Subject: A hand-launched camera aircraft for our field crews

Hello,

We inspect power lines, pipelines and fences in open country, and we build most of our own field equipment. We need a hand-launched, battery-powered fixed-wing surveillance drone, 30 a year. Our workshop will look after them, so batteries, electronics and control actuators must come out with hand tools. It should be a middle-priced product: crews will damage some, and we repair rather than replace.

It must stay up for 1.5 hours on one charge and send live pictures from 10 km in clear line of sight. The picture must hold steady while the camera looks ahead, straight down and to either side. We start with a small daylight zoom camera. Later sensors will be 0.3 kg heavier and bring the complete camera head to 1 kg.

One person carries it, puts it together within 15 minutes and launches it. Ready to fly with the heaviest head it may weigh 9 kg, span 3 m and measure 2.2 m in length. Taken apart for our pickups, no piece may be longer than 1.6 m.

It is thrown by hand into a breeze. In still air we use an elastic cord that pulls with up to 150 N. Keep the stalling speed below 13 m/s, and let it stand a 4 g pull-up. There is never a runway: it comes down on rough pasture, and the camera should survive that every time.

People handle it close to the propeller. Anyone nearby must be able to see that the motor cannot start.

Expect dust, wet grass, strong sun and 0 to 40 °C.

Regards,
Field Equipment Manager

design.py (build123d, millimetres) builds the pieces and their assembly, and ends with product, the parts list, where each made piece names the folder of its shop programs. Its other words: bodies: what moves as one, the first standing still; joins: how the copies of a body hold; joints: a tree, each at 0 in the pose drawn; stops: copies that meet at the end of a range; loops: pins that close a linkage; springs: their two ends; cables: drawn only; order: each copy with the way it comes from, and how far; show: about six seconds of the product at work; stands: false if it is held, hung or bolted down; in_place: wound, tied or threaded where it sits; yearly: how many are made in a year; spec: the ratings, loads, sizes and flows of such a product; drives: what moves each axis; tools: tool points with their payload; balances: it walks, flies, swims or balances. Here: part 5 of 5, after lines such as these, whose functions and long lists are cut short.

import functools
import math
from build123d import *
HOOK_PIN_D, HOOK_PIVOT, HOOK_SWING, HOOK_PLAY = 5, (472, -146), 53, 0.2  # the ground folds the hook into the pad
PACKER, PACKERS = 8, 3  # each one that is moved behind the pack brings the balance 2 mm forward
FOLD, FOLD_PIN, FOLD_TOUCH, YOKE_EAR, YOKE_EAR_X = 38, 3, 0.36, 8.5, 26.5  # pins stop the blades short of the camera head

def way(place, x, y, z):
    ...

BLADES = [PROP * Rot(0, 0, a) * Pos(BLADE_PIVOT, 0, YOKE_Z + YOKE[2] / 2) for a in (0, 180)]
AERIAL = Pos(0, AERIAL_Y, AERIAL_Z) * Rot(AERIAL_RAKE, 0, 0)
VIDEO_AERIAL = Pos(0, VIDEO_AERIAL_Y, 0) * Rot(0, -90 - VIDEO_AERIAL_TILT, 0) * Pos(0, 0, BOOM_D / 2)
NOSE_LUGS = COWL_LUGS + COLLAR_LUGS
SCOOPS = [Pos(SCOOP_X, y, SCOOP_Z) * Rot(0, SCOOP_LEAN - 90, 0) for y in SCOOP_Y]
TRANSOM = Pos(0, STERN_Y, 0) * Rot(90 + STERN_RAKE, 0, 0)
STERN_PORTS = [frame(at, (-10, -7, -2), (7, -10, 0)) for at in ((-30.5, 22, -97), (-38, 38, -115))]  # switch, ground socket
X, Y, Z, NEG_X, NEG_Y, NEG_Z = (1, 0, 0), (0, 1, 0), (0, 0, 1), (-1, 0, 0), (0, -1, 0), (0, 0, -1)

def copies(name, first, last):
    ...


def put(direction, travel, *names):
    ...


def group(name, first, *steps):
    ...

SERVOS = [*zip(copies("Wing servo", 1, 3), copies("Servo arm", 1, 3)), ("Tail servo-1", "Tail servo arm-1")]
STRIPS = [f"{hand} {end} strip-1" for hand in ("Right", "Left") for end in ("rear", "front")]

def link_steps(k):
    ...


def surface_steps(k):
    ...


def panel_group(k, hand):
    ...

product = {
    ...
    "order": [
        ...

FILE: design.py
        group("roll drive", "Motor cup-1", put(NEG_Y, 30, "Inner ring-1", "Outer ring-1"), put(NEG_Y, 25, "Torque stator-1"),
              group("roll rotor", "Roll shaft-1", put(Y, 40, "Torque rotor-1", "Roll liner-1")), put(NEG_Y, 40, "@roll rotor"),
              group("roll plate", "Bearing plate-1", put(Y, 12, "Inner ring-2", "Outer ring-2", "Lead bush-1")), put(NEG_Y, 20, "@roll plate"),
              put(NEG_Y, 15, *copies("Cup screw", 1, 2), "Ring magnet-1", *copies("Encoder spacer", 1, 2)), put(NEG_Y, 15, "Encoder board-1"), put(NEG_Y, 20, *copies("Encoder screw", 1, 2))),
        group("ball", "Camera ball-1",
              group("pitch drive", "Motor cup-2", put(X, 12, "Stop pin-1"), put(NEG_X, 30, "Inner ring-3", "Outer ring-3"), put(NEG_X, 25, "Torque stator-2"),
                    group("pitch rotor", "Pitch shaft-1", put(X, 30, "Torque rotor-2")), put(NEG_X, 40, "@pitch rotor")),
              put(X, 35, "@pitch drive"), put(NEG_X, 70, *copies("Cup screw", 3, 4)), put(Y, 80, "Camera-1"), put(NEG_Y, 30, *copies("Camera screw", 1, 2)),
              group("pitch idler", "Bearing plate-2", put(X, 12, "Inner ring-4", "Outer ring-4"), put(X, 20, "Pitch stub-1"), put(NEG_X, 20, "Pitch liner-1"),
                    put(X, 12, "Ring magnet-2", *copies("Encoder spacer", 3, 4)), put(X, 15, "Encoder board-2"), put(X, 20, *copies("Encoder screw", 3, 4))),
              put(NEG_X, 30, "@pitch idler"), put(NEG_X, 20, *copies("Plate screw", 1, 2)),
              put(Y, 20, "Ball lid-1"), put(Y, 20, "Camera window-1", *copies("Lid screw", 1, 2)), put(X, 15, "Fork cheek-1"), put(X, 15, *copies("Hub screw", 4, 6))),
        group("motor", "Motor mount-1", put(NEG_Y, 30, "Motor stator-1", "Motor rotor-1"), put(Y, 20, *copies("Motor screw", 1, 4))),
        group("cowl", "Nose cowl-1", *[put(way(NOSE_LUGS[k], *Z), 12, f"Nose insert-{k + 1}") for k in (0, 1)], put(NEG_Y, 240, "@motor")),
        group("collar", "Head collar-1", *[put(way(NOSE_LUGS[k], *Z), 12, f"Nose insert-{k + 1}") for k in (2, 3)]),

        group("nose", "Front bulkhead-1", put(Y, 30, "@roll drive"), put(NEG_Y, 10, *copies("Head washer", 1, 4)), put(NEG_Y, 25, *copies("Head screw", 1, 4)), put(Y, 60, "@collar"),
              put(Y, 40, "Gimbal fork-1"), put(Y, 40, "Hub washer-1"), put(Y, 40, *copies("Hub screw", 1, 3)), put(Y, 60, "@ball"), put(X, 15, *copies("Cheek screw", 1, 2)),
              put(NEG_X, 15, "Fork cheek-2"), put(NEG_X, 15, *copies("Hub screw", 7, 9), *copies("Cheek screw", 3, 4)),
              put(Y, 170, "@cowl"), put(NEG_Y, 20, *copies("Cowl screw", 1, 4))),
        group("upper shell", "Upper shell-1", group("ledge", "Hatch frame-1", put(Z, 12, *copies("Hatch insert", 1, 2))), put(NEG_Z, 90, "@ledge"),
              put(way(SCOOPS[0], *Z), 15, *copies("Air scoop", 1, 2)), put(NEG_X, 20, *STRIPS[:2]), put(X, 20, *STRIPS[2:])),
        put(Z, 120, "@upper shell"), put(NEG_Z, 120, "Lower shell-1"),
        group("stern", "Stern cap-1", put(way(TRANSOM, *Z), 15, "Outlet grille-1"), put(way(STERN_PORTS[0], *Z), 25, "Power switch-1", "Ground socket-1"),
              put(way(STERN_PORTS[0], *NEG_Z), 14, *copies("Port nut", 1, 2)), put(NEG_Z, 15, "Belly insert-1")),
        put(NEG_Y, 640, "@stern"), put(Z, 20, "Transmitter saddle-1"), put(Z, 20, "Video transmitter-1"),
        *[put(way(VIDEO_AERIAL, *Z), 15, piece) for piece in ("Socket pad-1", "Video socket-1", "Video aerial-1")],
        # The pod is now bonded; the nose is screwed on and the equipment goes in through the two hatches, as they do in service
        put(Y, 40, "@nose"), *[put(way(place, *Z), 15, f"Nose screw-{k + 1}") for k, place in enumerate(NOSE_LUGS)],
        {"put": ["Motor controller-1"], "path": [(-36, 0, 0), (0, 0, 120)]}, {"put": ["Command radio-1"], "path": [(37, 0, 0), (0, 0, 120)]},
        {"put": [*copies("Controller tie", 1, 2), *copies("Radio tie", 1, 2), "Harness tie-1", "Loom tie-1"], "in_place": "tied"},
        group("board tray", "Board tray-1", put(Z, 15, *copies("Tray cleat", 1, 2), *copies("Standoff", 1, 8), *copies("Damper", 1, 4)),
              put(NEG_Z, 15, *copies("Tray screw", 1, 8), *copies("Damper nut", 1, 4)),
              put(Z, 15, "Power board-1", "Autopilot-1", "Gimbal board-1"), put(Z, 15, *copies("Board screw", 1, 8), *copies("Damper nut", 5, 8))),
        {"put": ["@board tray"], "path": [(0, 0, 4), (0, -212, 0), (0, 0, -80)]}, put(NEG_Z, 40, *copies("Cleat screw", 1, 4)),
        put(Z, 20, "Hatch seal-1"), put(Z, 20, "Top hatch-1"), put(Z, 15, *copies("Hatch screw", 1, 2)),
        {"put": ["Battery-1"], "path": [(0, 2 * PACKER, 0), (0, 0, -110)]}, *[put(NEG_Z, 110, packer) for packer in copies("Battery packer", 1, PACKERS)[::-1]],
        put(NEG_Z, 90, "Battery plug-1"),
        {"put": copies("Battery strap", 1, 2), "in_place": "tied"},
        group("hook", "Hook block-1", put(NEG_Z, 40, "Launch hook-1"), put(X, 30, "Hook spring-1"), put(Z, 45, *copies("Hook keel", 1, 2)), put(X, 30, "Spring pin-1", *copies("Hook pin", 1, 2))),
        group("belly", "Belly hatch-1", put(Z, 100, "@hook"), put(Z, 30, "Belly gasket-1"), put(NEG_Z, 15, *copies("Belly screw", 1, 3)), put(NEG_Z, 100, "Belly pad-1")),
        put(NEG_Z, 50, "@belly"),
        group("fin", "Fin-1", put(NEG_Z, 80, *copies("Fin post", 1, 2)), *surface_steps(2)),
        group("tail", "Tail fitting-1", put(NEG_Y, 20, "Tail cone-1"), put(NEG_Y, 20, "Tail lamp-1"), put(X, 35, "Servo connector-4"), put(X, 35, *SERVOS[3]), put(X, 20, *copies("Servo screw", 7, 8)),
              put(X, 15, "Tail inner ring-1", "Tail outer ring-1"), put(NEG_X, 15, "Tail inner ring-2", "Tail outer ring-2"),
              put(Z, 40, "@fin"), group("bracket", "Tail bracket-1", put(NEG_Z, 20, "Tail lever-1"), put(X, 35, "Lever screw-1"), put(Z, 12, *copies("Tail insert", 1, 4))), put(Z, 40, "@bracket"),
              put(NEG_X, 90, "Tail shaft-1"), put(NEG_Z, 15, *copies("E-clip", 1, 2)), *link_steps(3),
              group("tailplane", "Tailplane-1", put(NEG_Z, 15, "Tail spar-1")), {"put": ["@tailplane"], "path": [(0, 0, 20), (0, 140, 0)]},
              put(Z, 10, "Tail clamp-1"), put(Z, 15, *copies("Tail screw", 1, 4)),
              put(Y, 50, "Boom-1"), put(Y, 60, "Boom sleeve-1"), put(X, 15, *copies("Rigging pin", 2, 3)), put(Y, 60, "Boom spacer-1"),
              put(Y, 15, "Socket holder-1"), put(Y, 15, "Field socket-4"), put(Y, 15, "Field plug-4")),
        put(NEG_Y, 120, "@tail"), put(NEG_X, 50, "Boom screw-1"), put(X, 15, "Boom nut-1"),
        group("centre panel", "Centre wing-1", put(NEG_Z, 35, "Centre spar-1", "Satellite receiver-1", "Airspeed sensor-1", "Field plug-1"), put(Y, 50, "Pitot probe-1"),
              put(Z, 45, *copies("Wing bush", 1, 2)), put(X, 15, "Joint rib-1"), put(NEG_X, 15, "Joint rib-2"),
              put(X, 15, "Field socket-2"), put(NEG_X, 15, "Field socket-3"), put(NEG_Z, 15, "Centre skin-1"), put(NEG_Z, 10, *copies("Sensor patch", 1, 2))),
        put(Z, 40, "@centre panel"), put(Z, 60, *copies("Wing screw", 1, 2)), put(way(AERIAL, *Z), 40, "Aerial-1"),
        panel_group(0, "Right"), put(X, 170, "@right panel"), panel_group(1, "Left"), put(NEG_X, 170, "@left panel"),
        put(Y, 20, "Propeller driver-1"), put(X, 30, "Set screw-1"), put(NEG_X, 30, "Set screw-2"),
        group("propeller", "Propeller yoke-1", put(Z, 20, *copies("Fold pin", 1, 2)), put(X, 20, "Blade-1"), put(NEG_X, 20, "Blade-2"),
              *[step for k, place in enumerate(BLADES) for step in (put(way(place, *Y), 25, f"Blade bolt-{k + 1}"), put(way(place, *NEG_Y), 10, f"Blade nut-{k + 1}"))]),
        put(Y, 30, "@propeller"), put(Y, 20, "Propeller nut-1"), put(Y, 50, "Spinner-1"), put(Y, 35, "Spinner screw-1"), put(Z, 40, "Arming plug-1"),
    ],
    "show": [
        {"move": {"right aileron": -20, "left aileron": 15, "rudder": 25, "tailplane": 15, "propeller": 720}, "seconds": 1.2, "steady": True},
        {"move": {"right aileron": 15, "left aileron": -20, "rudder": -25, "tailplane": -15, "propeller": 1800, "camera pitch": -60, "camera roll": 70}, "seconds": 1.5, "steady": True},
        {"move": {"right aileron": 0, "left aileron": 0, "rudder": 0, "tailplane": 0, "propeller": 2970, "camera pitch": -90, "camera roll": -70}, "seconds": 1.8, "steady": True},
        {"move": {"blade 1": FOLD, "blade 2": FOLD, "hook": HOOK_SWING, "tailplane": -45, "camera pitch": 100, "camera roll": 0}, "seconds": 1.5},
    ],
    "spec": {"size": [2700, 1990, None], "grams": 7000, "volts": 22.2, "watts": 180, "run_hours": 1.5,
             "loads": [{"on": "Launch hook-1", "newtons": 150, "way": Y}, *[{"on": spar, "newtons": 70, "way": Z} for spar in copies("Outer spar", 1, 2)]]},
}
